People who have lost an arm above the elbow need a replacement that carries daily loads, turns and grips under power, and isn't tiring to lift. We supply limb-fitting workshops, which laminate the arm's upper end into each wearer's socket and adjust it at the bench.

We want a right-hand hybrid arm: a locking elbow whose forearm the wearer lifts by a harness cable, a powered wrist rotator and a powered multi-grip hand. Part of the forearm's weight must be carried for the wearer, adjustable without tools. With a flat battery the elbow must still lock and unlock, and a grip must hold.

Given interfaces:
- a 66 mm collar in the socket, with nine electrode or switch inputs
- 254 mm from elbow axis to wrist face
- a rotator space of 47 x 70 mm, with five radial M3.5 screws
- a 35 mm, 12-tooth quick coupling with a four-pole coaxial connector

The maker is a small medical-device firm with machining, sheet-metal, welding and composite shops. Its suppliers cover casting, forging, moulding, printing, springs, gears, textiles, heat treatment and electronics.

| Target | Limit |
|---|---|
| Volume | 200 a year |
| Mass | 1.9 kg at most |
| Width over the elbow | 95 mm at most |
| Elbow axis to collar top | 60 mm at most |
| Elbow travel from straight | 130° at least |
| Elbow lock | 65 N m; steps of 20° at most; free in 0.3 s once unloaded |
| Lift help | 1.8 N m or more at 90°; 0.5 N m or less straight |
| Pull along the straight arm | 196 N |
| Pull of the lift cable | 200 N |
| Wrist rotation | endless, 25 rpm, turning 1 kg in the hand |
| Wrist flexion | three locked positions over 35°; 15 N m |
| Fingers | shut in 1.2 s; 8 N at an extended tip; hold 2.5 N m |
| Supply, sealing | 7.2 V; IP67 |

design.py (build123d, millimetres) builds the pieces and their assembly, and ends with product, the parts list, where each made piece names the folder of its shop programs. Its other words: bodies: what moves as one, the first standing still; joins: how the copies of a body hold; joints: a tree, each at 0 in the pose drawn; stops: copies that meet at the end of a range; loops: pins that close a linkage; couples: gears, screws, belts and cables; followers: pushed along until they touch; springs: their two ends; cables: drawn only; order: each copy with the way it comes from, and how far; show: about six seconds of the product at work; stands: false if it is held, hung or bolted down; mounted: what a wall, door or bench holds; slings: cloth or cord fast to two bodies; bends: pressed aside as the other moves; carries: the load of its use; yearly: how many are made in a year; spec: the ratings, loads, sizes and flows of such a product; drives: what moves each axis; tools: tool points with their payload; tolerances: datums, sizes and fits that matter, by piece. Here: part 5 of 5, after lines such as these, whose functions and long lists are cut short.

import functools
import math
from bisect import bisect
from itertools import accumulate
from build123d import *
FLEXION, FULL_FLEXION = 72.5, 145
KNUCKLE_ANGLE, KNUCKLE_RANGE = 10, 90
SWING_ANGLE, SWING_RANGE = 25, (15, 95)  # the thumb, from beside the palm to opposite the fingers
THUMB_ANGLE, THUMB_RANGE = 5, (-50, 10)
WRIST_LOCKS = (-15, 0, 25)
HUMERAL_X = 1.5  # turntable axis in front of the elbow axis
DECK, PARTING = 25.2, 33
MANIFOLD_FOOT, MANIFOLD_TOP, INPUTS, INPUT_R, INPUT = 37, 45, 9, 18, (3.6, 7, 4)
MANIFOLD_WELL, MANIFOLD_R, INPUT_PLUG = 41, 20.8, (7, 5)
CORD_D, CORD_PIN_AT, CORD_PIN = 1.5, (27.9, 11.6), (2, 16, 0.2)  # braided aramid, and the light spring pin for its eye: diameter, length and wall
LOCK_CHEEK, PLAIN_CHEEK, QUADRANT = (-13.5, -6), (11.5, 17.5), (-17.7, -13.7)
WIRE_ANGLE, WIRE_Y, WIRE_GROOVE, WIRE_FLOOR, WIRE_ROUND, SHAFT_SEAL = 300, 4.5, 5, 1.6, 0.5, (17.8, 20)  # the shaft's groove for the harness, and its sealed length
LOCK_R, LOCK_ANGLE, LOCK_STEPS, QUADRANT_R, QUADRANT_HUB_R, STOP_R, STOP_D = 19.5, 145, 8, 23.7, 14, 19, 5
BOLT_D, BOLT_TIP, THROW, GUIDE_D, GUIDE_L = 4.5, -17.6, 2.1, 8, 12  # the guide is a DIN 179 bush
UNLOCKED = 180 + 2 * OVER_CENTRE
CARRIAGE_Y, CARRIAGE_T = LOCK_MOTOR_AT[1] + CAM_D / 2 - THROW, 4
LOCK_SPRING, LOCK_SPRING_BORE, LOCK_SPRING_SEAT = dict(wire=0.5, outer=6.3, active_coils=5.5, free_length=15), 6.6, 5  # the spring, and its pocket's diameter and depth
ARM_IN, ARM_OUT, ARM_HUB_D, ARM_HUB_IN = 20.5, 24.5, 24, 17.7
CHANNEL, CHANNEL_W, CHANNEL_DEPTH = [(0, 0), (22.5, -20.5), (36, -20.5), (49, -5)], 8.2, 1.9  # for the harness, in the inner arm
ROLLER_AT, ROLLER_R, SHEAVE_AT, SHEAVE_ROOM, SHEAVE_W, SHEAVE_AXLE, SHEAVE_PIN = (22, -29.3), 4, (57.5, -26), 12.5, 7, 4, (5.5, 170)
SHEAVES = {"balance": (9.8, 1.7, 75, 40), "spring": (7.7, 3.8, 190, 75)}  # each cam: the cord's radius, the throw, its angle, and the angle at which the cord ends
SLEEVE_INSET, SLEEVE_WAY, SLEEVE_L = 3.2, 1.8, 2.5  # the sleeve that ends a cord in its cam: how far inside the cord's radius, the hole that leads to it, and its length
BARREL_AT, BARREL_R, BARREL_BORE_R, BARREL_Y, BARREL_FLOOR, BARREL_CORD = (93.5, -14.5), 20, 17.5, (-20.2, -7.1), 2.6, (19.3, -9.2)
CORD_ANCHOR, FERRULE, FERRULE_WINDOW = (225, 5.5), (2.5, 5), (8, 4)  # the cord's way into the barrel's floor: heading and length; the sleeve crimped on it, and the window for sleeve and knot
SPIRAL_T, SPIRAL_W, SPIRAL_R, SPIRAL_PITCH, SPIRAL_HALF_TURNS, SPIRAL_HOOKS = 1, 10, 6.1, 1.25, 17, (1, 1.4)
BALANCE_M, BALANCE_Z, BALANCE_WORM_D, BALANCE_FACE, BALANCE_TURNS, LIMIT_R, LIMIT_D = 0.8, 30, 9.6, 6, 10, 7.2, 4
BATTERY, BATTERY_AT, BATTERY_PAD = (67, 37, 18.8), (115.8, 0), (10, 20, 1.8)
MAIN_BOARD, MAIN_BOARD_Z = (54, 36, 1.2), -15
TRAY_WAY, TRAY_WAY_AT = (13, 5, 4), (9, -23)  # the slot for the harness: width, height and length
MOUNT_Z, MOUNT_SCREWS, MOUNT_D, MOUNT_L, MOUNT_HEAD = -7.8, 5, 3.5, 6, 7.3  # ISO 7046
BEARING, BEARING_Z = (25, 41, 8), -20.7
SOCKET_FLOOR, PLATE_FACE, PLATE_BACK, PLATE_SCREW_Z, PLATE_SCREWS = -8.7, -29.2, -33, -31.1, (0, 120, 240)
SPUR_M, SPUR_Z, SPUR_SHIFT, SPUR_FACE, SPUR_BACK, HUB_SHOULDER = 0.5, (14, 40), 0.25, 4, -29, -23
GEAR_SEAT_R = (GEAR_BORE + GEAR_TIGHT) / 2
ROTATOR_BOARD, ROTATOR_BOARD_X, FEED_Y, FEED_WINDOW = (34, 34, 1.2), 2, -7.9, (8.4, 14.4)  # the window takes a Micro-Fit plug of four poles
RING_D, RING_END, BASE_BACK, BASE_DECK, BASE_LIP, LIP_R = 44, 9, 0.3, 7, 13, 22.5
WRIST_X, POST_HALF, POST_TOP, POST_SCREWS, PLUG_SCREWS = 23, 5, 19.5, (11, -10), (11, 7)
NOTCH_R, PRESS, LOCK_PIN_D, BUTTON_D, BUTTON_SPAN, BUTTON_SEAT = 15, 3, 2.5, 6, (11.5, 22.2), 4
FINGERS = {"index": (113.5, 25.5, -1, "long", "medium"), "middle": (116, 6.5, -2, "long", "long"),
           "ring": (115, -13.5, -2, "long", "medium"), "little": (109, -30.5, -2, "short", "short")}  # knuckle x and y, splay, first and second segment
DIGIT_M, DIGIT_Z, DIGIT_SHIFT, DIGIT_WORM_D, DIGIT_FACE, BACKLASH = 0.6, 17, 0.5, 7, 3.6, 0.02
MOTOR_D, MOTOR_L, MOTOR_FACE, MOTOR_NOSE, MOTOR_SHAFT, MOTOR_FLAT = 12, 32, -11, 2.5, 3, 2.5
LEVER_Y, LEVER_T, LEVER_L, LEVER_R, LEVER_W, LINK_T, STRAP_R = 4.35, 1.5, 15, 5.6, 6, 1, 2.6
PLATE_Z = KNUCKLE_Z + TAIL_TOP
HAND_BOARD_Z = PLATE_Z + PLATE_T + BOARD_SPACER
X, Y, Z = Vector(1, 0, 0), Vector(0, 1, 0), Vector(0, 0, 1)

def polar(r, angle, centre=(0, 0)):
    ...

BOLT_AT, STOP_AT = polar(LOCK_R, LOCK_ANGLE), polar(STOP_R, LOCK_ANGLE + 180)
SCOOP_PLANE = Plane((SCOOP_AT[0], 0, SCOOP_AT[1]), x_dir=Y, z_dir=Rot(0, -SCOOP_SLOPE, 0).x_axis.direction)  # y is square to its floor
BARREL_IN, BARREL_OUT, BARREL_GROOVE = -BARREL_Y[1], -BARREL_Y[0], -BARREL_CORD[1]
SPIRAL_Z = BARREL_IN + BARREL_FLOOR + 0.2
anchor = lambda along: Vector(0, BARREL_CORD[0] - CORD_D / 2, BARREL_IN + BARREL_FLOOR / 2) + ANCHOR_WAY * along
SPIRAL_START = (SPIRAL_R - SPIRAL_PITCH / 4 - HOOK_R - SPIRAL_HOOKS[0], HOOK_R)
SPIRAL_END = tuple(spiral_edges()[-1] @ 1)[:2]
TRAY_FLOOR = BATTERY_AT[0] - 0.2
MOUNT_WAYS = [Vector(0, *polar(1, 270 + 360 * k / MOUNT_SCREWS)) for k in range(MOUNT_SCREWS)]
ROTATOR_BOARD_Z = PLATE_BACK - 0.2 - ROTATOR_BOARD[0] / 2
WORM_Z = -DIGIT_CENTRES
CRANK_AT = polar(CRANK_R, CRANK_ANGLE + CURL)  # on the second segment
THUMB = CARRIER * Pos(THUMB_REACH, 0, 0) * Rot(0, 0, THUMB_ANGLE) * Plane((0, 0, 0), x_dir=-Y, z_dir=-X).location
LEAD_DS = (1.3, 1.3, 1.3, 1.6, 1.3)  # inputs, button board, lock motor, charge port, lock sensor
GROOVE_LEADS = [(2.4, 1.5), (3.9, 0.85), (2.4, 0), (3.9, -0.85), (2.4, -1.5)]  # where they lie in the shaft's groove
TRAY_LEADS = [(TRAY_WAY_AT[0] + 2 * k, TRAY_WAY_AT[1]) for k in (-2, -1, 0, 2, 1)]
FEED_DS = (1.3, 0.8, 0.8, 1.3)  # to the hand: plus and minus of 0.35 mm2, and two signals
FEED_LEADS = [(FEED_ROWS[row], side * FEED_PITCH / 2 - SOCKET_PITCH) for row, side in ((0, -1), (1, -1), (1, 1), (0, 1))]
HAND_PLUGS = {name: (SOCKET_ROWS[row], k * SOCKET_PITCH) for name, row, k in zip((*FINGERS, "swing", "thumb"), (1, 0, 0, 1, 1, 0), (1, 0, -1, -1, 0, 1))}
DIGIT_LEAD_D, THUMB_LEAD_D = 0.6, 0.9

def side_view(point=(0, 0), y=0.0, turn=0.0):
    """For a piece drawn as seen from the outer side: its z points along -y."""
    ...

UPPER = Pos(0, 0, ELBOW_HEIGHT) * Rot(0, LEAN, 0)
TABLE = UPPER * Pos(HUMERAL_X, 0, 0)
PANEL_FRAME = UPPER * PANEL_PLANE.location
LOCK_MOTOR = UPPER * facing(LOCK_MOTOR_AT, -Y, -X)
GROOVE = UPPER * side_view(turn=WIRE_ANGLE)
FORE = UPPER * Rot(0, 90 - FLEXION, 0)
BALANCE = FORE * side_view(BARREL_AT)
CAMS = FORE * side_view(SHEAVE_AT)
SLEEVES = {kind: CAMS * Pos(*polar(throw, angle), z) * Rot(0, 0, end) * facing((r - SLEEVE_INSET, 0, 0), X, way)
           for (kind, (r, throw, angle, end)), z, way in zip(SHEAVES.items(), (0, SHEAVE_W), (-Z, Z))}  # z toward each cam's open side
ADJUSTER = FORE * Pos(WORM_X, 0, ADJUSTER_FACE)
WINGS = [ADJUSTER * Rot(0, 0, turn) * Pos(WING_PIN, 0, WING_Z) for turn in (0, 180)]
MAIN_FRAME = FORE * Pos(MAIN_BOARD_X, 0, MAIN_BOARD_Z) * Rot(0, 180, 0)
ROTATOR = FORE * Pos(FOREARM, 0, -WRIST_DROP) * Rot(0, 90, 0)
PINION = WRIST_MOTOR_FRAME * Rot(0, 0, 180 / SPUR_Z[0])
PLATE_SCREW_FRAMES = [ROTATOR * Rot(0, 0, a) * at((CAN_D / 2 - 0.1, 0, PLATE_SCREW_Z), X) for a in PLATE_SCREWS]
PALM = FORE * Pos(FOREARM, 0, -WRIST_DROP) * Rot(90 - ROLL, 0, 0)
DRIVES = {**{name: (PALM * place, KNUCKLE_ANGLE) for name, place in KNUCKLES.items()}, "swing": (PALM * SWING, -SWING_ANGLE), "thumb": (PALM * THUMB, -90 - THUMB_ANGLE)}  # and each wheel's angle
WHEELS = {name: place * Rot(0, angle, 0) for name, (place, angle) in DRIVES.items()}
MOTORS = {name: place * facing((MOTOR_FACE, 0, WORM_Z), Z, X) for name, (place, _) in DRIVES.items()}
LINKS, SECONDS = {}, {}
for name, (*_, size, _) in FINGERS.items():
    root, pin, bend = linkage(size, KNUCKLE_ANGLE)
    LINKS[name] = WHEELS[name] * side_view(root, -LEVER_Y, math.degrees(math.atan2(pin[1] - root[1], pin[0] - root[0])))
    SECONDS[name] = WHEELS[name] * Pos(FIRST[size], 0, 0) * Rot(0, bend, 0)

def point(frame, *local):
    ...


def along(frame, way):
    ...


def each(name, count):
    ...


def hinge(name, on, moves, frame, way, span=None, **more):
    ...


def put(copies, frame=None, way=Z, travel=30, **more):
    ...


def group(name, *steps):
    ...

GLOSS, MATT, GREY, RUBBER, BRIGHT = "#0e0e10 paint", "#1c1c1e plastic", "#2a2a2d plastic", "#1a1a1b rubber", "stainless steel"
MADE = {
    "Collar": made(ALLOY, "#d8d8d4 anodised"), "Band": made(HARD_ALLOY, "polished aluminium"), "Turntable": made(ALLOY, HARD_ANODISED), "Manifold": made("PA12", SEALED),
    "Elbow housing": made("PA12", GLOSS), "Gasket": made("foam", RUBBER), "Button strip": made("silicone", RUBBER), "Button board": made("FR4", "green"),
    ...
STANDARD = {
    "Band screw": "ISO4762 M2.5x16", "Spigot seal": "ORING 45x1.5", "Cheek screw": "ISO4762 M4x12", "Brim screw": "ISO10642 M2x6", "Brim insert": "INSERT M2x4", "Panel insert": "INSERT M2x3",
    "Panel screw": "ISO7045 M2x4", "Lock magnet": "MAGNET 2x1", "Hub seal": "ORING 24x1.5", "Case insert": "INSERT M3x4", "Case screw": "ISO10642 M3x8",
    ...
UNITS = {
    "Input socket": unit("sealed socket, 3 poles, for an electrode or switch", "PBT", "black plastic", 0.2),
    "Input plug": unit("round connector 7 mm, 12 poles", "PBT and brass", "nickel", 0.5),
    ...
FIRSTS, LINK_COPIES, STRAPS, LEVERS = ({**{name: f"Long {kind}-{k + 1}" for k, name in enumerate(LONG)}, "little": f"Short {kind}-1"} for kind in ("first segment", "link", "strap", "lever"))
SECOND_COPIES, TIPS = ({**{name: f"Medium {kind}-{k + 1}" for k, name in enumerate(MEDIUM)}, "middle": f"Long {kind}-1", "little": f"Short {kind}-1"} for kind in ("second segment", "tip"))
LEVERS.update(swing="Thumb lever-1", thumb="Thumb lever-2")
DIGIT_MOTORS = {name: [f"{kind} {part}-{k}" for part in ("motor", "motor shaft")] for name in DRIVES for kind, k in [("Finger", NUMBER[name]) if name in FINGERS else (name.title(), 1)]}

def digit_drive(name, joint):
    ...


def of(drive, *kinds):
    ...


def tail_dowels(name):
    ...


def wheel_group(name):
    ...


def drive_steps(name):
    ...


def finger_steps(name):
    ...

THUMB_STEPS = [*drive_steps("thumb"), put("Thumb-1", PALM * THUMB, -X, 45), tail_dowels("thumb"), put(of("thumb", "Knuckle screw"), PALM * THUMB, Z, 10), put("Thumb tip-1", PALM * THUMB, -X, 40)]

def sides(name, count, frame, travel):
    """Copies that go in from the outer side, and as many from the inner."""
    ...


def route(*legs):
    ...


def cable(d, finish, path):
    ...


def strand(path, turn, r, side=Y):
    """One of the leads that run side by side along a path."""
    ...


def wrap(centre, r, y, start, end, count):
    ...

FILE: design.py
def harness(k):
    """One lead's way from the elbow's room: along the shaft's groove, flat in the inner arm's channel, on the arm's upper edge, and into the battery tray."""
    (r, beside), flat, deep = GROOVE_LEADS[k], 1.45 * (2 - k), ARM_OUT - CHANNEL_DEPTH / 2
    groove = [(11.5, beside, -5), (r + 4, beside, -5.2), (r + 1.1, beside, -6.4), (r, beside, -9.3), (r, beside, -SHAFT_SEAL[0]), (r, beside, -SHAFT_SEAL[1]), (r + 1.1, beside, -22.5), (7, 1.15 * beside, -deep), (11, flat, -deep)]
    legs = [(Vector(a), Vector(b) - Vector(a)) for a, b in zip(CHANNEL, CHANNEL[1:])]
    channel = [a + run * t + Z.cross(run.normalized()) * flat for (a, run), steps in zip(legs, ((0.6, 0.85), (0.2, 0.5, 0.8), (0.2,))) for t in steps]
    edge = route(("forearm", FORE, [(57, 22.8, -4.5), (66, 22.8, -0.1), (75, 22.7, 3.3), (88, 22, 3.6), (103, 21.5, 3.6), (109, 21, 1.8), (111, 19.5, -3.5), (108.5, 15.5, -11), (105.3, 11.5, -17)]))
    tray = [(x, TRAY_LEADS[k][0], TRAY_LEADS[k][1] + rise) for x, rise in ((106.6, 1.6), (TRAY_FLOOR - TRAY_WAY[2] - 1, 0), (TRAY_FLOOR, 0), (TRAY_FLOOR + 4, 0))]
    x, y = MAIN_PLUGS[k]
    return (route(("forearm", GROOVE, groove), ("forearm", FORE, [*((p.X, deep, p.Y) for p in channel), (45 - 1.6 * flat, deep, -10.2 - 0.1 * flat)])) + strand(edge, 72 * k, 1.2)
            + route(("forearm", FORE, tray), ("forearm", MAIN_FRAME, [(x + 9, y + 2.5, 10.5), (x + 4, y + 0.6, 11), (x + 0.8, y, 8.8), (x, y, 4.2)])))


def feed(k):
    """From the main board to the rotator. It lies in two bights, so that it can be plugged in with the rotator outside the forearm."""
    bights = route(("forearm", FORE, [(x, y, -27.8) for x, y in ((127, -5), (137, -10), (157, -10), (162.5, -4.8), (157, 0.3), (135, 0.3), (129.5, 5.4), (135, 10.5), (160, 10.5), (168, 5))]))
    y = 3 * k - 4.5
    return (route(("forearm", MAIN_FRAME, [(FEED_PADS[0], PAD_PITCH * (k - 1.5), MAIN_BOARD[2]), (FEED_PADS[0] - 0.6, 1.4 * y, 6.5), (FEED_PADS[0] - 3.5, y - 1, 10.8)])) + strand(bights, 90 * k, 1)
            + route(("forearm", FORE, [(171.8, FEED_Y + y / 2 + 4, -23), (174.3, FEED_Y + y, -17.6), (180.6, FEED_Y + y, -15.7), (192, FEED_Y + y, -15.7)])))


PAD_PITCH = 4.6
MAIN_PLUGS, BATTERY_PLUG, FEED_PADS = [(-12, -13.5), (-11, -6.5), (0, -13.5), (-2.6, -0.7), (-2.5, -6.5)], (-20.2, 4), (24.8, 0)  # on the main board
ROTATOR_PLUGS = {"supply": (-10.2, -FEED_Y), "hand": (12.5, 0), "motor": (2.5, -11.5)}
ELBOW_LEADS = [
    route(("elbow", UPPER, [(HUMERAL_X + 2, 4.5, DECK), (6, 7.5, 22.8), (11, 9.3, 18), (15.5, 9.3, 10), (18, 8.5, 0), (17, 7, -10), (12.5, 5.8, -15.5), (8.3, 5.2, -13.8)])),  # slip ring
    route(("elbow", UPPER, [(28, 8, 19.9), (25, 8, 22), (20.9, 8.6, 22.3), (18.7, 9.2, 18.3), (19.6, 9.3, 11.5), (20.5, 9, 4), (19, 8, -9), (14.5, 6.6, -16.5), (9.2, 5.6, -14.8)])),  # button board
    route(("elbow", UPPER, [(20, 4.3, 12.2), (20.5, 5, 7), (20.5, 4.5, -3), (17.5, 4, -12), (12, 4, -17.5), (7.8, 4.5, -14.6)])),  # lock motor
    route(("elbow", UPPER, [(-21.3, 3, 0), (-17, 4, -1.5), (-14, 4.8, -7), (-9, 5, -15), (-1, 5, -20), (5.8, 5, -19.5), (7.2, 5, -14.8)])),  # charge port
    route(("elbow", UPPER, [(-16, 12.6, 0.5), (-16, 12.3, -3.5), (-15, 10, -9), (-9, 8, -16), (-1, 7, -19.5), (5, 6.2, -18.5), (6, 5.4, -14.3)]))]  # lock sensor
MOTOR_REAR = MOTOR_FACE - MOTOR_L  # the leads leave the middle of this face, so the motor's angle doesn't matter
FINGER_WAYS = {"index": [(68.5, 23, 1.8), (72, 18.5, 2.8), (76.5, 14.4, 2.8)], "middle": [(69.3, 5, 0.6), (69.8, 2.2, 3)], "ring": [(69.4, -11.3, 0.6), (70.3, -12.3, 3)],
               "little": [(64, -26, 1.7), (68, -21.5, 2.8), (76.3, -14.5, 2.8)]}
DIGIT_LEADS = {name: route(("palm", DRIVES[name][0], [(MOTOR_REAR - x, 0, WORM_Z + z) for x, z in ((0, 0), (2.2, 0.9), (3.1, 3.3))]), ("palm", PALM, way)) for name, way in FINGER_WAYS.items()}
DIGIT_LEADS["swing"] = route(("palm", DRIVES["swing"][0], [(MOTOR_REAR - 0.35, y, WORM_Z) for y in (0, 4.5)]), ("palm", PALM, [(55.6, -27.5, 0.5), (56.6, -21, 2), (59, -12.5, 3.2), (64, -8.4, 3.2), (70, -4.8, 3), (76.4, -1.2, 3)]))
# The thumb's leads lie in a bight behind the finger motors: 79 mm from thumb to resin, of which the thumb, opposed and wide open, draws out 55.
DIGIT_LEADS["thumb"] = route(("thumb", PALM * THUMB, [*((MOTOR_REAR - x, 0, WORM_Z + z) for x, z in ((0, 0), (2.3, 1), (3.3, 3.3), (2.3, 5.6), (-0.5, 6.65))),
                                                      *((x, 0, WORM_Z + z) for x, z in ((-34, 6.65), (-27, 6.65), (-24, 7.9), (-22.9, 10.8), (-22.4, 14.5)))]),
                             ("palm", PALM, [(67, 24.5, -12.5), (63, 18, -12.5), (63.5, 11.5, -12), (66.5, 6, -11), (68, 1.5, -7.5), (66.5, 2, -3), (64.5, 7, -2), (61, 12, -3.5), (59, 17.5, -3), (60.5, 22, -0.5),
                                             (64.5, 21.5, 1.5), (67, 17, 1.5), (70, 13.8, 2.6)]))
into_well = lambda x, y: route(("palm", PALM, [(x, y, z) for z in (PLATE_Z - 0.5, PLATE_Z + 2, HAND_BOARD_Z)]))
DIGIT_LEADS = {name: DIGIT_LEADS[name] + into_well(*pads) for name, pads in HAND_PLUGS.items()}
WRIST_LEAD = route(("wrist", PALM, [(BASE_DECK, 0, 0), (10.6, -1.8, 0), (11.6, -6, 0), (13.5, -11.5, 0)]), ("palm", PALM, [(22, -15, -1.5), (32, -14.5, -6), (42, -14, -8.8), (52, -14, -8.8), (60, -13.5, -6.5), (65, -13, -1.5)]))
CORD_LEVER = 20.3  # its mean about the elbow
CAM_CENTRES = {kind: polar(throw, angle, SHEAVE_AT) for kind, (_, throw, angle, _) in SHEAVES.items()}
cam_wrap = lambda kind, y, start, end: wrap(CAM_CENTRES[kind], SHEAVES[kind][0] + 0.05, y, start, end, 6)
CORD_DIP = 14  # so many degrees before its hole, a cord leaves the cam's radius
into_sleeve = lambda kind: route(("cams", SLEEVES[kind], [(SLEEVE_INSET - CORD_D / 2, 0, 0), (SLEEVE_WAY / 2, 0, 0), (0, 0, SLEEVE_WAY / 2), (0, 0, SLEEVE_WAY / 2 + SLEEVE_L)]))
CABLES = [
    cable(CORD_D, "yellow plastic", route(("elbow", UPPER, [(CORD_PIN_AT[0] - 0.6, 0, CORD_PIN_AT[1] - 1.2)]), ("roller", FORE, wrap(ROLLER_AT, ROLLER_R + 0.05, 0, 172, 268, 3)),
                                          ("forearm", FORE, [(40, 0, -33.8)]), ("cams", FORE, cam_wrap("balance", 0, -90, SHEAVES["balance"][3] - CORD_DIP))) + into_sleeve("balance")),
    cable(CORD_D, "yellow plastic", into_sleeve("spring")[::-1] + route(("cams", FORE, cam_wrap("spring", -SHEAVE_W, SHEAVES["spring"][3] + CORD_DIP, 270)), ("barrel", FORE, wrap(BARREL_AT, BARREL_CORD[0] + 0.05, BARREL_CORD[1], -89, 75, 7)),
                                          ("barrel", BALANCE, [(1.2, BARREL_CORD[0] - 0.3, BARREL_GROOVE - 0.4), *(tuple(anchor(along)) for along in (2.5, CORD_ANCHOR[1], CORD_ANCHOR[1] + FERRULE[1]))]))),
    *(cable(d, "black rubber", lead + harness(k)) for k, (d, lead) in enumerate(zip(LEAD_DS, ELBOW_LEADS))),
    *(cable(0.6, "black rubber", route(("socket", TABLE * Rot(0, 0, 360 * k / INPUTS), [(INPUT_R - 0.6, 0, 39.7), (15.5, 0, 39.5), (10, 0, 39.7), (INPUT_PLUG[0] / 2, 0, 39.7)]))) for k in range(INPUTS)),
    *(cable(d, f"{colour} rubber", route(("forearm", FORE, [(x, BATTERY_PLUG[1] + y, z) for x, z in ((181.5, -BATTERY[2] / 2), (182.5, -13), (181.2, -17.2), (177.5, -18.7), (166, -18.7))])))
      for d, colour, y in ((1.6, "red", 3), (0.9, "white", 0), (1.6, "black", -3))),  # plus, thermistor and minus
    *(cable(d, f"{colour} rubber", feed(k)) for k, (d, colour) in enumerate(((1.6, "red"), (0.8, "white"), (0.8, "yellow"), (1.6, "black")))),  # 0.5 mm2, and two signals
    cable(1.3, "red rubber", route(("forearm", ROTATOR, [(-3.8, 11.5, -47.7), (-6.3, 11.5, -50), (-7, 10.5, -58.6), (-8.5, 6.4, -63.6)]))),
    *(cable(d, "black rubber", route(("forearm", ROTATOR, [(-0.8, 1.3 * k, PLATE_BACK), (-2.6, 2.4 * k, PLATE_BACK - 2.8), (-1.6, 4.1 * k, PLATE_BACK - 5), (ROTATOR_BOARD_X, PAD_PITCH * k, ROTATOR_BOARD_Z + ROTATOR_PLUGS["hand"][0])])))
      for k, d in zip((-1.5, -0.5, 0.5, 1.5), FEED_DS)),  # from the coaxial plug
    *(cable(d, "black rubber", strand(WRIST_LEAD, 90 * k, 0.85) + into_well(*pad)) for k, (d, pad) in enumerate(zip(FEED_DS, FEED_LEADS))),
    *(cable(DIGIT_LEAD_D, "orange plastic", DIGIT_LEADS[name]) for name in (*FINGERS, "swing")),
    *(cable(THUMB_LEAD_D, "orange plastic", strand(DIGIT_LEADS["thumb"], turn, 0.5, Vector(along(PALM * THUMB, Y)))) for turn in (0, 180))]  # motor and encoder

product = {
    "name": "Above-elbow prosthesis with locking elbow, wrist rotator and multi-grip hand",
    "yearly": 200,
    "pieces": {**{name: {"folder": name.lower().replace(" ", "_"), **entry} for name, entry in MADE.items()},
               **{name: {"bought": size, **({"material": "stainless steel", "finish": BRIGHT} if size.startswith(("ISO", "TAPPING")) else {})} for name, size in STANDARD.items()}, **UNITS},
    "bodies": {
        "socket": ["Collar-1", "Manifold-1", "Manifold ring-1", "Manifold seal-1", *each("Input socket", INPUTS), "Input plug-1", "Slip ring rotor-1", "Band-1", "Band screw-1"],
        "elbow": ["Turntable-1", "Spigot seal-1", *each("Cheek screw", 4), *each("Brim screw", 4), *each("Brim insert", 4), "Gasket-1", "Elbow housing-1", "Cord pin-1", "Button board-1", "Button strip-1",
                  "Panel insert-1", "Panel screw-1", "Charge port-1", "Lock cheek-1", "Plain cheek-1", *each("Bush", 2), "Stop pin-1", "Bolt guide-1", "Lock plate-1", "Lock motor-1", "Lock sensor-1",
                  "Lock spring-1", "Override bush-1", "Override pin-1", *each("Hub ring", 2), *each("Hub seal", 2), *each("Cheek dowel", 4), "Slip ring stator-1"],
        "eccentric": ["Eccentric-1", "Eccentric stop-1", "Lock motor shaft-1", "Override lever-1", "Override seal-1"],
        "bolt": ["Lock bolt-1", "Lock carriage-1", "Lock magnet-1"],
        "forearm": ["Pivot shaft-1", "Shaft potting-1", "Quadrant-1", "Outer arm-1", "Inner arm-1", "Balance case-1", *each("Case insert", 4), *each("Case screw", 4), "Roller pin-1", "Cam axle-1", "Battery tray-1",
                    *each("Tray screw", 2), "Battery-1", "Main board-1", *each("Main board screw", 2), "Saddle-1", *each("Ear screw", 6), *each("Saddle screw", 4), *each("Elbow cap", 2), "Lift tab-1",
                    "Tab insert-1", "Tab screw-1", "Scoop cover-1", "Cover insert-1", "Cover screw-1", "Forearm shell-1", *each("Shell insert", 2), *each("Shell screw", 2), *each("Wrist screw", MOUNT_SCREWS),
                    "Rotator can-1", "Bearing outer ring-1", "Wrist motor-1", "Motor plate-1", *each("Motor screw", 2), *each("Plate screw", 3), "Coaxial plug-1", "Rotator board-1", "Rotator cap-1",
                    "Battery pad-1", "Tray ring-1", "Tray seal-1", "Tray potting-1", "Pinion bush-1", "Pinion bridge-1", *each("Bridge dowel", 2), *each("Plate screw seal", 3)],
        "roller": ["Roller-1"], "cams": ["Balance cam-1", "Spring cam-1", "Cam pin-1", *each("Cam ferrule", 2)], "barrel": ["Barrel-1", "Cord ferrule-1"], "arbor": ["Arbor-1", "Balance wheel-1", "Limit pin-1", "Balance spring-1"],
        "adjuster": ["Balance worm-1", "Adjuster-1", "Adjuster screw-1", *each("Wing pin", 4), *each("Wing ring", 4)], "wing 1": ["Wing-1"], "wing 2": ["Wing-2"],
        "pinion": ["Wrist pinion-1", "Wrist motor shaft-1"], "balls": ["Bearing balls-1"],
        "wrist": ["Rotator hub-1", "Bearing inner ring-1", "Rotator seal-1", "Socket seal-1", "Circlip-1", "Wrist gear-1", "Coupling socket-1", *each("Socket screw", 3), "Coupling plug-1", "Coaxial bushing-1", "Wrist base-1",
                  "Coupling seal-1", *each("Plug screw", 4), *each("Plug screw seal", 4), *each("Post seal", 2), "Wrist post-1", *each("Post screw", 2), "Wrist spring-1"],
        "button": ["Wrist button-1", "Wrist lock pin-1"],
        "palm": ["Wrist fork-1", "Wrist axle-1", "Palm plate-1", *each("Fork screw", 3), *each("Knuckle", 5), *each("Finger motor", 4), "Swing motor-1", *each("Knuckle axle", 5), *each("Knuckle screw", 5), *each("Knuckle dowel", 10), *each("Root pin", 4),
                 "Hand board-1", *each("Spacer", 4), *each("Hand board screw", 4), "Faceplate-1", *each("Faceplate insert", 5), *each("Faceplate screw", 4), "Palm shell-1", *each("Palm screw", 3), "Keypad-1", "Knuckle brace-1", "Cuff-1",
                 "Thumb boot-1", *each("Knuckle bush", 5), *each("Worm pin", 5), "Palm gasket-1", "Socket potting-1", "Potting dam-1", "Fork screw seal-1"],
        **{f"{name} worm": [*of(name, "Digit worm"), DIGIT_MOTORS[name][1]] for name in DRIVES},
        **{name: [FIRSTS[name], LEVERS[name], STRAPS[name], *of(name, "Digit wheel", "Wheel hub")] for name in FINGERS},
        **{f"{name} end": [SECOND_COPIES[name], TIPS[name], *of(name, "Joint pin", "Crank pin")] for name in FINGERS},
        **{f"{name} link": [LINK_COPIES[name]] for name in FINGERS},
        "carrier": ["Thumb carrier-1", *of("swing", "Digit wheel", "Wheel hub"), *of("thumb", "Digit wheel", "Wheel hub"), *each("Thumb lever", 2)],
        "thumb": ["Thumb-1", "Thumb tip-1", *tail_dowels("thumb")["put"], "Thumb motor-1", *of("thumb", "Knuckle", "Knuckle screw", "Knuckle axle", "Knuckle bush", "Worm pin")]},
    "joins": [
        # The knurled inserts are melted in with a hot tip, not pressed cold
        *([copy, "Elbow housing-1", "press"] for copy in (*each("Brim insert", 4), "Panel insert-1")), *([copy, "Balance case-1", "press"] for copy in (*each("Case insert", 4), "Cover insert-1")),
        *([copy, "Saddle-1", "press"] for copy in ("Tab insert-1", *each("Shell insert", 2))), *([copy, "Faceplate-1", "press"] for copy in each("Faceplate insert", 5)),
        ["Band-1", "Collar-1", "clamp"],  # it grips the turntable's flange just as hard, and slips on either
        ["Manifold-1", "Collar-1", "snap"], *([copy, "Manifold-1", "glue"] for copy in (*each("Input socket", INPUTS), "Input plug-1")),
        ["Manifold ring-1", "Manifold-1", "glue"], ["Tray ring-1", "Battery tray-1", "glue"], *([copy, "Elbow housing-1", "glue"] for copy in (*each("Hub ring", 2), "Override bush-1")),
        ["Slip ring stator-1", "Turntable-1", "glue"], *([copy, f"{kind} cheek-1", "press"] for copy, kind in zip(each("Cheek dowel", 4), ("Lock", "Lock", "Plain", "Plain"))),
        *([copy, "Elbow housing-1", "press"] for copy in ("Cord pin-1", "Override pin-1")), ["Button strip-1", "Elbow housing-1", "snap"], ["Charge port-1", "Elbow housing-1", "glue"],
        *([copy, "Lock cheek-1", "press"] for copy in ("Bush-1", "Stop pin-1", "Bolt guide-1")), ["Bush-2", "Plain cheek-1", "press"], ["Lock sensor-1", "Plain cheek-1", "glue"],
        ["Eccentric stop-1", "Eccentric-1", "press"], ["Lock bolt-1", "Lock carriage-1", "press"], ["Lock magnet-1", "Lock carriage-1", "glue"],
        *([copy, "Pivot shaft-1", "press"] for copy in ("Quadrant-1", "Outer arm-1", "Inner arm-1")),  # the arms go on with a sealant
        *([f"{place} potting-1", copy, "glue"] for place, copy in (("Shaft", "Pivot shaft-1"), ("Tray", "Battery tray-1"), ("Socket", "Palm plate-1"))),
        *(["Cam axle-1", copy, "press"] for copy in ("Outer arm-1", "Inner arm-1")), *(["Cam pin-1", copy, "press"] for copy in ("Balance cam-1", "Spring cam-1")),
        *([copy, "Balance wheel-1", "press"] for copy in ("Arbor-1", "Limit pin-1")), *([copy, "Adjuster-1", "press"] for copy in each("Wing pin", 4)),
        *([copy, "Saddle-1", "snap"] for copy in each("Elbow cap", 2)),
        ["Bearing outer ring-1", "Rotator can-1", "press"], ["Bearing inner ring-1", "Rotator hub-1", "press"], ["Wrist gear-1", "Rotator hub-1", "press"],
        *([copy, "Motor plate-1", "press"] for copy in ("Pinion bush-1", *each("Bridge dowel", 2))),
        ["Rotator cap-1", "Rotator can-1", "snap"], ["Battery pad-1", "Rotator cap-1", "glue"],
        ["Coupling plug-1", "Coupling socket-1", "snap"],
        ["Coaxial bushing-1", "Wrist base-1", "press"], ["Wrist lock pin-1", "Wrist button-1", "press"], ["Wrist axle-1", "Wrist fork-1", "press"],
        *([*of(name, kind, "Knuckle"), "press"] for name in DRIVES for kind in ("Knuckle axle", "Knuckle bush", "Worm pin")), *([*of(name, "Root pin", "Knuckle"), "press"] for name in FINGERS),
        *([copy, *of(name, "Knuckle"), "press"] for name in DRIVES for copy in tail_dowels(name)["put"]), *([*of(name, "Digit wheel", "Wheel hub"), "press"] for name in DRIVES),
        *([LEVERS[name], *of(name, "Wheel hub"), "snap" if name in FINGERS else "press"] for name in DRIVES),
        *([pin, SECOND_COPIES[name], "press"] for name in FINGERS for pin in of(name, "Joint pin", "Crank pin")),
        *([TIPS[name], SECOND_COPIES[name], "snap"] for name in FINGERS), ["Thumb tip-1", "Thumb-1", "glue"],
        *([copy, "Palm plate-1", "glue"] for copy in each("Spacer", 4)),
        ["Keypad-1", "Faceplate-1", "glue"],  # its flange is bonded behind the faceplate, and its pegs stand on the switches
        *([copy, "Faceplate-1", "glue"] for copy in ("Knuckle brace-1", "Cuff-1")), ["Thumb boot-1", "Cuff-1", "glue"]],  # with an adhesive that peels off for service
    "joints": [
        hinge("humeral rotation", "socket", "elbow", TABLE * Pos(0, 0, PARTING), Z, holds_by=["Band-1", "Turntable-1"]),
        hinge("lock", "elbow", "eccentric", LOCK_MOTOR, -Z, (0, UNLOCKED)),
        dict(name="bolt", type="slide", on="elbow", moves="bolt", at=point(UPPER, BOLT_AT[0], LOCK_CHEEK[1], BOLT_AT[1]), axis=along(UPPER, Y), range=[0, 2 * THROW]),
        hinge("elbow", "elbow", "forearm", UPPER, -Y, (-FLEXION, FULL_FLEXION - FLEXION), after={"lock": UNLOCKED}, holds_by="hand"),
        hinge("roller", "forearm", "roller", FORE * side_view(ROLLER_AT), Z),
        hinge("cams", "forearm", "cams", CAMS, Z), hinge("barrel", "forearm", "barrel", BALANCE, Z),
        hinge("adjuster", "forearm", "adjuster", ADJUSTER, Z, (-180 * BALANCE_TURNS, 180 * BALANCE_TURNS), holds_by=["Balance worm-1", "Balance wheel-1"]), hinge("arbor", "forearm", "arbor", BALANCE, Z),
        # The folded wings don't lock the adjuster, whose worm locks itself
        *(hinge(f"wing {k + 1}", "adjuster", f"wing {k + 1}", place, Y, (0, 90), holds_by=[f"Wing ring-{2 * k + 1}", f"Wing-{k + 1}"]) for k, place in enumerate(WINGS)),
        hinge("wrist rotation", "forearm", "wrist", ROTATOR * Pos(0, 0, BEARING_Z), Z), hinge("pinion", "forearm", "pinion", PINION, Z, holds_by=["Wrist motor-1", "Wrist motor shaft-1"]),
        hinge("balls", "forearm", "balls", ROTATOR * Pos(0, 0, BEARING_Z), Z),
        dict(name="wrist button", type="slide", on="wrist", moves="button", at=point(PALM, WRIST_X, 0, NOTCH_R), axis=along(PALM, -Z), range=[0, PRESS]),
        hinge("wrist flexion", "wrist", "palm", PALM * Pos(WRIST_X, 0, 0), Y, WRIST_LOCKS[::2], after={"wrist button": PRESS}, holds_by=["Wrist lock pin-1", "Wrist fork-1"]),
        *(hinge(name, "palm", name, WHEELS[name], Y, (-KNUCKLE_ANGLE, KNUCKLE_RANGE - KNUCKLE_ANGLE), holds_by=of(name, "Digit worm", "Digit wheel")) for name in FINGERS),
        *(hinge(f"{name} middle joint", name, f"{name} end", SECONDS[name], Y) for name in FINGERS),
        *(hinge(f"{name} link", "palm", f"{name} link", LINKS[name], Z) for name in FINGERS),
        hinge("thumb rotation", "palm", "carrier", WHEELS["swing"], -Y, [end - SWING_ANGLE for end in SWING_RANGE], holds_by=of("swing", "Digit worm", "Digit wheel")),
        hinge("thumb flexion", "carrier", "thumb", WHEELS["thumb"], Y, [end - THUMB_ANGLE for end in THUMB_RANGE], holds_by=of("thumb", "Digit worm", "Digit wheel")),
        *(hinge(f"{name} worm", "thumb" if name == "thumb" else "palm", f"{name} worm", MOTORS[name], Z) for name in DRIVES)],
    "stops": [*({"joint": "lock", "at": end, "between": ["Eccentric stop-1", "Lock plate-1"]} for end in (0, UNLOCKED)),
              *({"joint": "elbow", "at": end - FLEXION, "between": ["Quadrant-1", "Stop pin-1"]} for end in (0, FULL_FLEXION)),
              *({"joint": "wrist flexion", "at": end, "between": ["Wrist lock pin-1", "Wrist fork-1"]} for end in WRIST_LOCKS[::2]),
              *({"joint": "wrist button", "at": end, "between": ["Wrist lock pin-1", "Wrist post-1"]} for end in (0, PRESS))],
    "loops": [{"between": [f"{name} link", f"{name} end"], "at": point(SECONDS[name], CRANK_AT[0], -LEVER_Y, CRANK_AT[1]), "axis": along(SECONDS[name], Y)} for name in FINGERS],

    "couples": [
        # These three ratios are means over the range; the cord's lever and the cams vary them
        {"follows": "roller", "drive": "elbow", "ratio": round(CORD_LEVER / ROLLER_R, 2), "cable": True},
        {"follows": "cams", "drive": "elbow", "ratio": round(CORD_LEVER / SHEAVES["balance"][0], 2), "cable": True},
        {"follows": "barrel", "drive": "cams", "ratio": round(SHEAVES["spring"][0] / BARREL_CORD[0], 2), "cable": True},
        {"follows": "arbor", "drive": "adjuster", "ratio": 1 / BALANCE_Z, "between": ["Balance wheel-1", "Balance worm-1"]},
        {"follows": "pinion", "drive": "wrist rotation", "ratio": -SPUR_Z[1] / SPUR_Z[0], "between": ["Wrist pinion-1", "Wrist gear-1"]},
        *({"follows": f"{name} worm", "drive": joint, "ratio": way * DIGIT_Z, "between": of(name, "Digit worm", "Digit wheel")}
          for name, joint, way in (*((name, name, 1) for name in FINGERS), ("swing", "thumb rotation", -1), ("thumb", "thumb flexion", -1)))],
    "followers": [{"joint": "bolt", "between": ["Lock carriage-1", "Eccentric-1"], "toward": -1}],
    "springs": [
        {"copy": "Lock spring-1", "from": ["elbow", point(UPPER, BOLT_AT[0], PLAIN_CHEEK[0] + LOCK_SPRING_SEAT, BOLT_AT[1])], "to": ["bolt", point(UPPER, BOLT_AT[0], CARRIAGE_Y + CARRIAGE_T, BOLT_AT[1])]},
        {"copy": "Wrist spring-1", "from": ["wrist", point(PALM, WRIST_X, 0, BUTTON_SEAT)], "to": ["button", point(PALM, WRIST_X, 0, BUTTON_SPAN[0])]},
        {"copy": "Balance spring-1", "from": ["arbor", point(BALANCE, *SPIRAL_START, SPIRAL_Z + SPIRAL_W / 2)], "to": ["barrel", point(BALANCE, *SPIRAL_END, SPIRAL_Z + SPIRAL_W / 2)]}],
    "slings": [["Cuff-1", "wrist", "palm"], ["Thumb boot-1", "palm", "thumb"]],
    "bends": [["Thumb boot-1", copy] for copy in ("Wrist base-1", "Thumb carrier-1", LEVERS["thumb"], "Thumb motor shaft-1", *of("thumb", "Digit wheel", "Wheel hub", "Digit worm"))],
    # Rails. Battery 7.2 V, 8 A: through a 7 A fuse and the power transistor on the main board, behind which 5 V, 0.5 A is made; 3.3 V, 0.1 A is always on, for the controller and its button.
    # Charge port: 15 V, 1 A, through a diode to an LT3652 on the main board, which gives the pack 1.25 A up to 8.38 V, and only while the pack's thermistor is between 0 and 40 C.
    # The controller senses the port, and keeps every drive off while it is live.
    # Each motor has a DRV8231A, which measures its current and chops it at a limit. Hand and wrist draw 6 A at most; the lock runs only while they rest.
    # Main board: lock motor (0.95 A, cut off as its current rises at either stop), lock sensor, button board and, through the turntable's slip ring, the inputs, each by its strand of the harness.
    # It feeds the rotator board (7.2 V, 6.5 A, two signals).
    # Rotator board: wrist motor (1.5 A); it feeds the hand through the coaxial slip ring (7.2 V, 5 A, two signals). The signals are an I2C bus.
    # Hand board: six motors (1.1 A each, or 0.75 A while more than four run, which they do only until the tips touch: 4.5 A at most) and their encoders (3.3 V); six cores to each, soldered on, in one flat lead or, to the thumb, two round ones.
    # No brake needs current: the digits' worms lock themselves, and the back-stop in the wrist's gearhead lets only the motor turn it.
    "cables": CABLES,
    "drives": [
        {"joint": "lock", "by": ["Lock motor-1", "Lock motor shaft-1"], "rated": 0.1, "peak": 0.3, "speed": 900},
        {"joint": "wrist rotation", "by": ["Wrist motor-1", "Wrist motor shaft-1"], "rated": 0.65, "peak": 1.7, "speed": 168, "brake": True},
        *(digit_drive(name, joint) for name, joint in (*zip(FINGERS, FINGERS), ("swing", "thumb rotation"), ("thumb", "thumb flexion")))],
    # The payload is what the motors turn and hold; the 20 kg that hang from the shut hand, with the motors off, stand under loads
    "tools": [{"on": "Palm shell-1", "at": point(PALM, 95, 0, -35), "payload_kg": 1}],
    "order": [
        group("eccentric", put("Eccentric-1"), put("Eccentric stop-1", UPPER, X, 8)),
        group("lock drive", put("Lock plate-1"), put(["Lock motor-1", "Lock motor shaft-1"], UPPER, X, 12), put("@eccentric", UPPER, -X, 10)),
        group("override", put("Override lever-1"), put("Override seal-1", in_place="opened")),
        group("bolt", put("Lock carriage-1"), put("Lock bolt-1", UPPER, -Y, 12), put("Lock magnet-1", UPPER, Y, 5)),
        group("plain cheek", put("Plain cheek-1"), put("Bush-2", UPPER, Y, 12), put("Lock sensor-1", UPPER, -Y, 5)),
        group("housing", put("Elbow housing-1"), put(each("Brim insert", 4), UPPER, Z, 6), put(["Button board-1", "Panel insert-1"], PANEL_FRAME, Z, 8), put(["Button strip-1", "Panel screw-1"], PANEL_FRAME, Z, 8),
              put("Cord pin-1", UPPER, Y, 30), put("Charge port-1", UPPER, -X, 10), put("Gasket-1", UPPER, Z, 8), put("Override bush-1", UPPER, X, 8),
              *sides("Hub ring", 2, UPPER, 20), *sides("Hub seal", 2, UPPER, 20)),
        group("cams", put("Balance cam-1"), put("Cam pin-1", FORE, -Y, 12), put("Spring cam-1", FORE, -Y, 12), put("Cam ferrule-1", FORE, Y, 6), put("Cam ferrule-2", FORE, -Y, 6)),
        group("barrel", put("Barrel-1"), put("Cord ferrule-1", FORE, Y, 6)),
        group("balance", put("Balance case-1"), *sides("Case insert", 4, FORE, 6), put("Cover insert-1", FORE, SCOOP_PLANE.y_dir, 10), put(["Roller-1", "@cams"], FORE, -Z), put(["Roller pin-1", "Cam axle-1"], FORE, Y, 55),
              put("Balance worm-1", FORE, -Z, 40), put("Balance wheel-1", FORE, X), put("Limit pin-1", FORE, Y), put("@barrel", FORE, -Y, 20), put("Arbor-1", FORE, -Y, 50), put("Balance spring-1", FORE, -Y, 20)),
        group("tray", put("Battery tray-1"), put("Tray ring-1", FORE, X, 10), put("Tray seal-1", in_place="opened")),
        group("saddle", put("Saddle-1"), put("Tab insert-1", FORE, -Y, 6), put(each("Shell insert", 2), FORE, -Z, 8)),
        group("adjuster", put("Adjuster-1"), put(each("Wing", 2), FORE, -Z, 8), put(each("Wing ring", 4), FORE, -Z, 8), put(each("Wing pin", 4)[::3], FORE, -Y, 12), put(each("Wing pin", 4)[1:3], FORE, Y, 12)),
        group("hub", put("Rotator hub-1"), put("Rotator seal-1", in_place="opened")),
        group("wrist drive", put("Motor plate-1"), put(["Pinion bush-1", *each("Bridge dowel", 2)], ROTATOR, Z, 15), put(["Wrist motor-1", "Wrist motor shaft-1"], ROTATOR, -Z, 12),
              put("Wrist pinion-1", ROTATOR, Z, 15), put("Pinion bridge-1", ROTATOR, Z, 15), put([*each("Motor screw", 2), "Coaxial plug-1"], ROTATOR, Z, 20)),
        group("rotator cap", put("Rotator cap-1"), put("Battery pad-1", ROTATOR, -Z, 5), put("Rotator board-1", ROTATOR, Z, 40)),
        group("rotator", put("Rotator can-1"), put(["Bearing outer ring-1", "Bearing balls-1", "Bearing inner ring-1"], ROTATOR, -Z, 65), put("@hub", ROTATOR, Z), put("Circlip-1", ROTATOR, -Z, 55),
              put("Wrist gear-1", ROTATOR, -Z, 55), put("@wrist drive", ROTATOR, -Z, 80), *(put([f"Plate screw-{k + 1}", f"Plate screw seal-{k + 1}"], place, Z, 8) for k, place in enumerate(PLATE_SCREW_FRAMES)),
              put("@rotator cap", ROTATOR, -Z, 45), put("Socket seal-1", ROTATOR, Z, 15), put("Coupling socket-1", ROTATOR, Z, 20), put(each("Socket screw", 3), ROTATOR, Z, 20)),
        *map(wheel_group, DRIVES), *(step for name in FINGERS for step in finger_steps(name)),
        group("thumb", *THUMB_STEPS),
        group("swing", *drive_steps("swing"), tail_dowels("swing"), put("Thumb carrier-1", WHEELS["swing"], X), put(of("swing", "Knuckle axle"), PALM, X, 18)),
        group("wrist", put("Wrist base-1"), put("Coaxial bushing-1", PALM, X, 15), put(each("Post seal", 2), PALM, X, 10), put("Wrist post-1", PALM, X), put(each("Post screw", 2), PALM, -X, 18),
              put(["Coupling seal-1", *each("Plug screw seal", 4)], PALM, -X, 5), put("Coupling plug-1", PALM, -X, 12), put(each("Plug screw", 4), PALM, X), put("Wrist spring-1", PALM, Z, 20), put("Wrist button-1", PALM, Z, 15)),
        group("faceplate", put("Faceplate-1"), put(each("Faceplate insert", 5), PALM, -Z, 15), put("Keypad-1", PALM, -Z, 25)),
        group("hand", put("Wrist fork-1"), put("@swing", PALM, Z), put(of("swing", "Knuckle screw"), PALM, -Z, 12), put("@wrist", PALM, -X), put(["Wrist axle-1", "Wrist lock pin-1"], PALM, -Y, 20),
              put("Fork screw seal-1", PALM, Z, 5), put("Palm plate-1", PALM, Z), put(each("Fork screw", 3), PALM, Z, 15), put([f"@{name}" for name in FINGERS], PALM, -Z), put(each("Knuckle screw", 4), PALM, Z, 12),
              # All leads, the thumb's too, are drawn up through the windows and soldered to the board before it is laid down.
              put([*each("Spacer", 4), "Potting dam-1"], PALM, Z, 5), put("Hand board-1", PALM, Z, 10), put(each("Hand board screw", 4), PALM, Z, 10),
              put("Socket potting-1", in_place="poured"), put("Palm gasket-1", PALM, Z, 10), put("@faceplate", PALM, Z),
              put(each("Faceplate screw", 2), PALM, -Z, 25), put(each("Faceplate screw", 4)[2:], PALM, Z, 15), put("@thumb", WHEELS["swing"], X),
              # The thumb is wired but not yet pinned, and is drawn out on its lead while the shell goes on.
              put("Palm shell-1", PALM, -Z, 40, aside={copy: [12 * v for v in along(WHEELS["swing"], X)] for step in (*THUMB_STEPS, *wheel_group("thumb")["steps"]) for copy in step["put"] if copy[0] != "@"}),
              put(each("Palm screw", 3), PALM, -Z, 35), put(of("thumb", "Knuckle axle"), PALM * THUMB, -Y, 18),
              put("Knuckle brace-1", PALM, Z), put("Cuff-1", in_place="opened"), put("Thumb boot-1", in_place="opened")),
        group("manifold", put("Manifold-1"), put("Manifold ring-1", UPPER, Z, 8), put("Manifold seal-1", in_place="opened")),
        group("collar", put("Collar-1"), put("@manifold", UPPER, -Z, 12), put(each("Input socket", INPUTS), UPPER, Z, 20), put("Input plug-1", UPPER, -Z, 12)),
        put("Lock cheek-1"), put(["Bush-1", "Stop pin-1", "Bolt guide-1"], UPPER, -Y, 15), put("@lock drive", UPPER, Y), put("@bolt", UPPER, Y), put("Lock spring-1", UPPER, Y, 15), put("@plain cheek", UPPER, Y),
        put(each("Cheek dowel", 4), UPPER, Z, 10), put("Turntable-1", UPPER, Z), put(each("Cheek screw", 4), UPPER, Z, 20), put(["Slip ring stator-1", "Slip ring rotor-1"], UPPER, Z, 20),
        put("Quadrant-1", UPPER, -Y, 15), put("@housing", UPPER, -Z, 60), put(each("Brim screw", 4), UPPER, Z, 15),
        put("@override", UPPER, -X, 30), put("Override pin-1", UPPER, Y, 25),
        # All five leads are led out through the inner bush before the housing is shut, and lie in the shaft's groove as it comes through.
        put("Pivot shaft-1", UPPER, -Y, 60), put("Outer arm-1", UPPER, -Y), put("@balance", UPPER, Y, 70), put("Inner arm-1", UPPER, Y), put("Shaft potting-1", in_place="poured"), *sides("Case screw", 4, FORE, 12),
        put("@saddle", FORE, -Z, 80), *sides("Ear screw", 6, FORE, 20), *sides("Saddle screw", 4, FORE, 20), *sides("Elbow cap", 2, FORE, 10), put("Lift tab-1", FORE, -Y, 10), put("Tab screw-1", FORE, -Y, 10),
        # The leads are drawn through the tray and plugged to the board in front of it; their slack is drawn back as the board slides in.
        put("@tray", FORE, X, 90), put(each("Tray screw", 2), FORE, Z, 30), put("Main board-1", FORE, X, 80), put(each("Main board screw", 2), FORE, X, 30), put("Tray potting-1", in_place="poured"),
        put("Battery-1", FORE, X, 80), put("Scoop cover-1", path=[[4 * v for v in along(FORE, SCOOP_PLANE.y_dir)], [90 * v for v in along(FORE, (1, 0, 0.8))]]), put("Cover screw-1", FORE, SCOOP_PLANE.y_dir, 10),
        put("Forearm shell-1", FORE, X, 140), put(each("Shell screw", 2), FORE, -Z, 12), put("@adjuster", FORE, -Z, 10), put("Adjuster screw-1", FORE, -Z, 12),
        put("@rotator", FORE, X, 80), *(put(f"Wrist screw-{k + 1}", FORE, way, 10) for k, way in enumerate(MOUNT_WAYS)), put("@hand", FORE, X),
        # The band is sprung over the turntable's flange; the collar's flange then spreads it by its chamfer, and clicks in.
        put("Spigot seal-1", in_place="opened"), put("Band-1", in_place="opened"), put("@collar", UPPER, Z), put("Band screw-1", UPPER, -X)],
    "show": [
        {"move": {"lock": UNLOCKED}, "seconds": 0.4},
        {"move": {"elbow": 2 * FULL_FLEXION / LOCK_STEPS, "thumb flexion": -40, "thumb rotation": 65, **{name: -KNUCKLE_ANGLE for name in FINGERS}}, "seconds": 1.2},
        {"move": {"lock": 0}, "seconds": 0.4},
        {"move": {"wrist button": PRESS}, "seconds": 0.2},
        {"move": {"wrist flexion": WRIST_LOCKS[0]}, "seconds": 0.4},
        {"move": {"wrist button": 0}, "seconds": 0.2},
        {"move": {"humeral rotation": -30, "wrist rotation": -80}, "seconds": 1},
        {"move": {"thumb flexion": -12, "index": 40, "middle": 42, "ring": 70, "little": 75}, "seconds": 1},
        {"move": {"lock": UNLOCKED}, "seconds": 0.3},
        {"move": {"elbow": FULL_FLEXION - FLEXION, "wrist rotation": 40, "humeral rotation": 20}, "seconds": 1.2},
        {"move": {"wrist button": PRESS}, "seconds": 0.2},
        {"move": {"elbow": 0, "wrist rotation": 0, "wrist flexion": 0, "humeral rotation": 0, "thumb flexion": 0, "thumb rotation": 0, **{name: 0 for name in FINGERS}}, "seconds": 1.2},
        {"move": {"lock": 0, "wrist button": 0}, "seconds": 0.3}],
    "tolerances": {"Rotator hub": {"features": [{"at": [GEAR_SEAT_R, 0, SPUR_BACK + SPUR_FACE / 2], "size": "h6"}]}, "Wrist gear": {"features": [{"at": [0, 0, SPUR_FACE / 2], "size": "H6"}]}},
    "stands": False, "mounted": ["Collar-1"],
    "carries": [{"on": ["Rotator can-1"], "newtons": 222}],
    "spec": {"grams": 1615, "volts": 7.2, "ip": 67,
             "loads": [{"joint": "elbow", "newton_metres": 65}, {"on": "Palm plate-1", "newtons": 196, "way": along(PALM, X), "at": point(PALM, 100, 0, 8)},
                       {"on": "Lift tab-1", "newtons": 200, "way": along(UPPER, Z)}, {"joint": "middle", "newton_metres": 2.5}, {"joint": "thumb flexion", "newton_metres": 1.45},
                       {"joint": "wrist flexion", "newton_metres": 15}]},
}
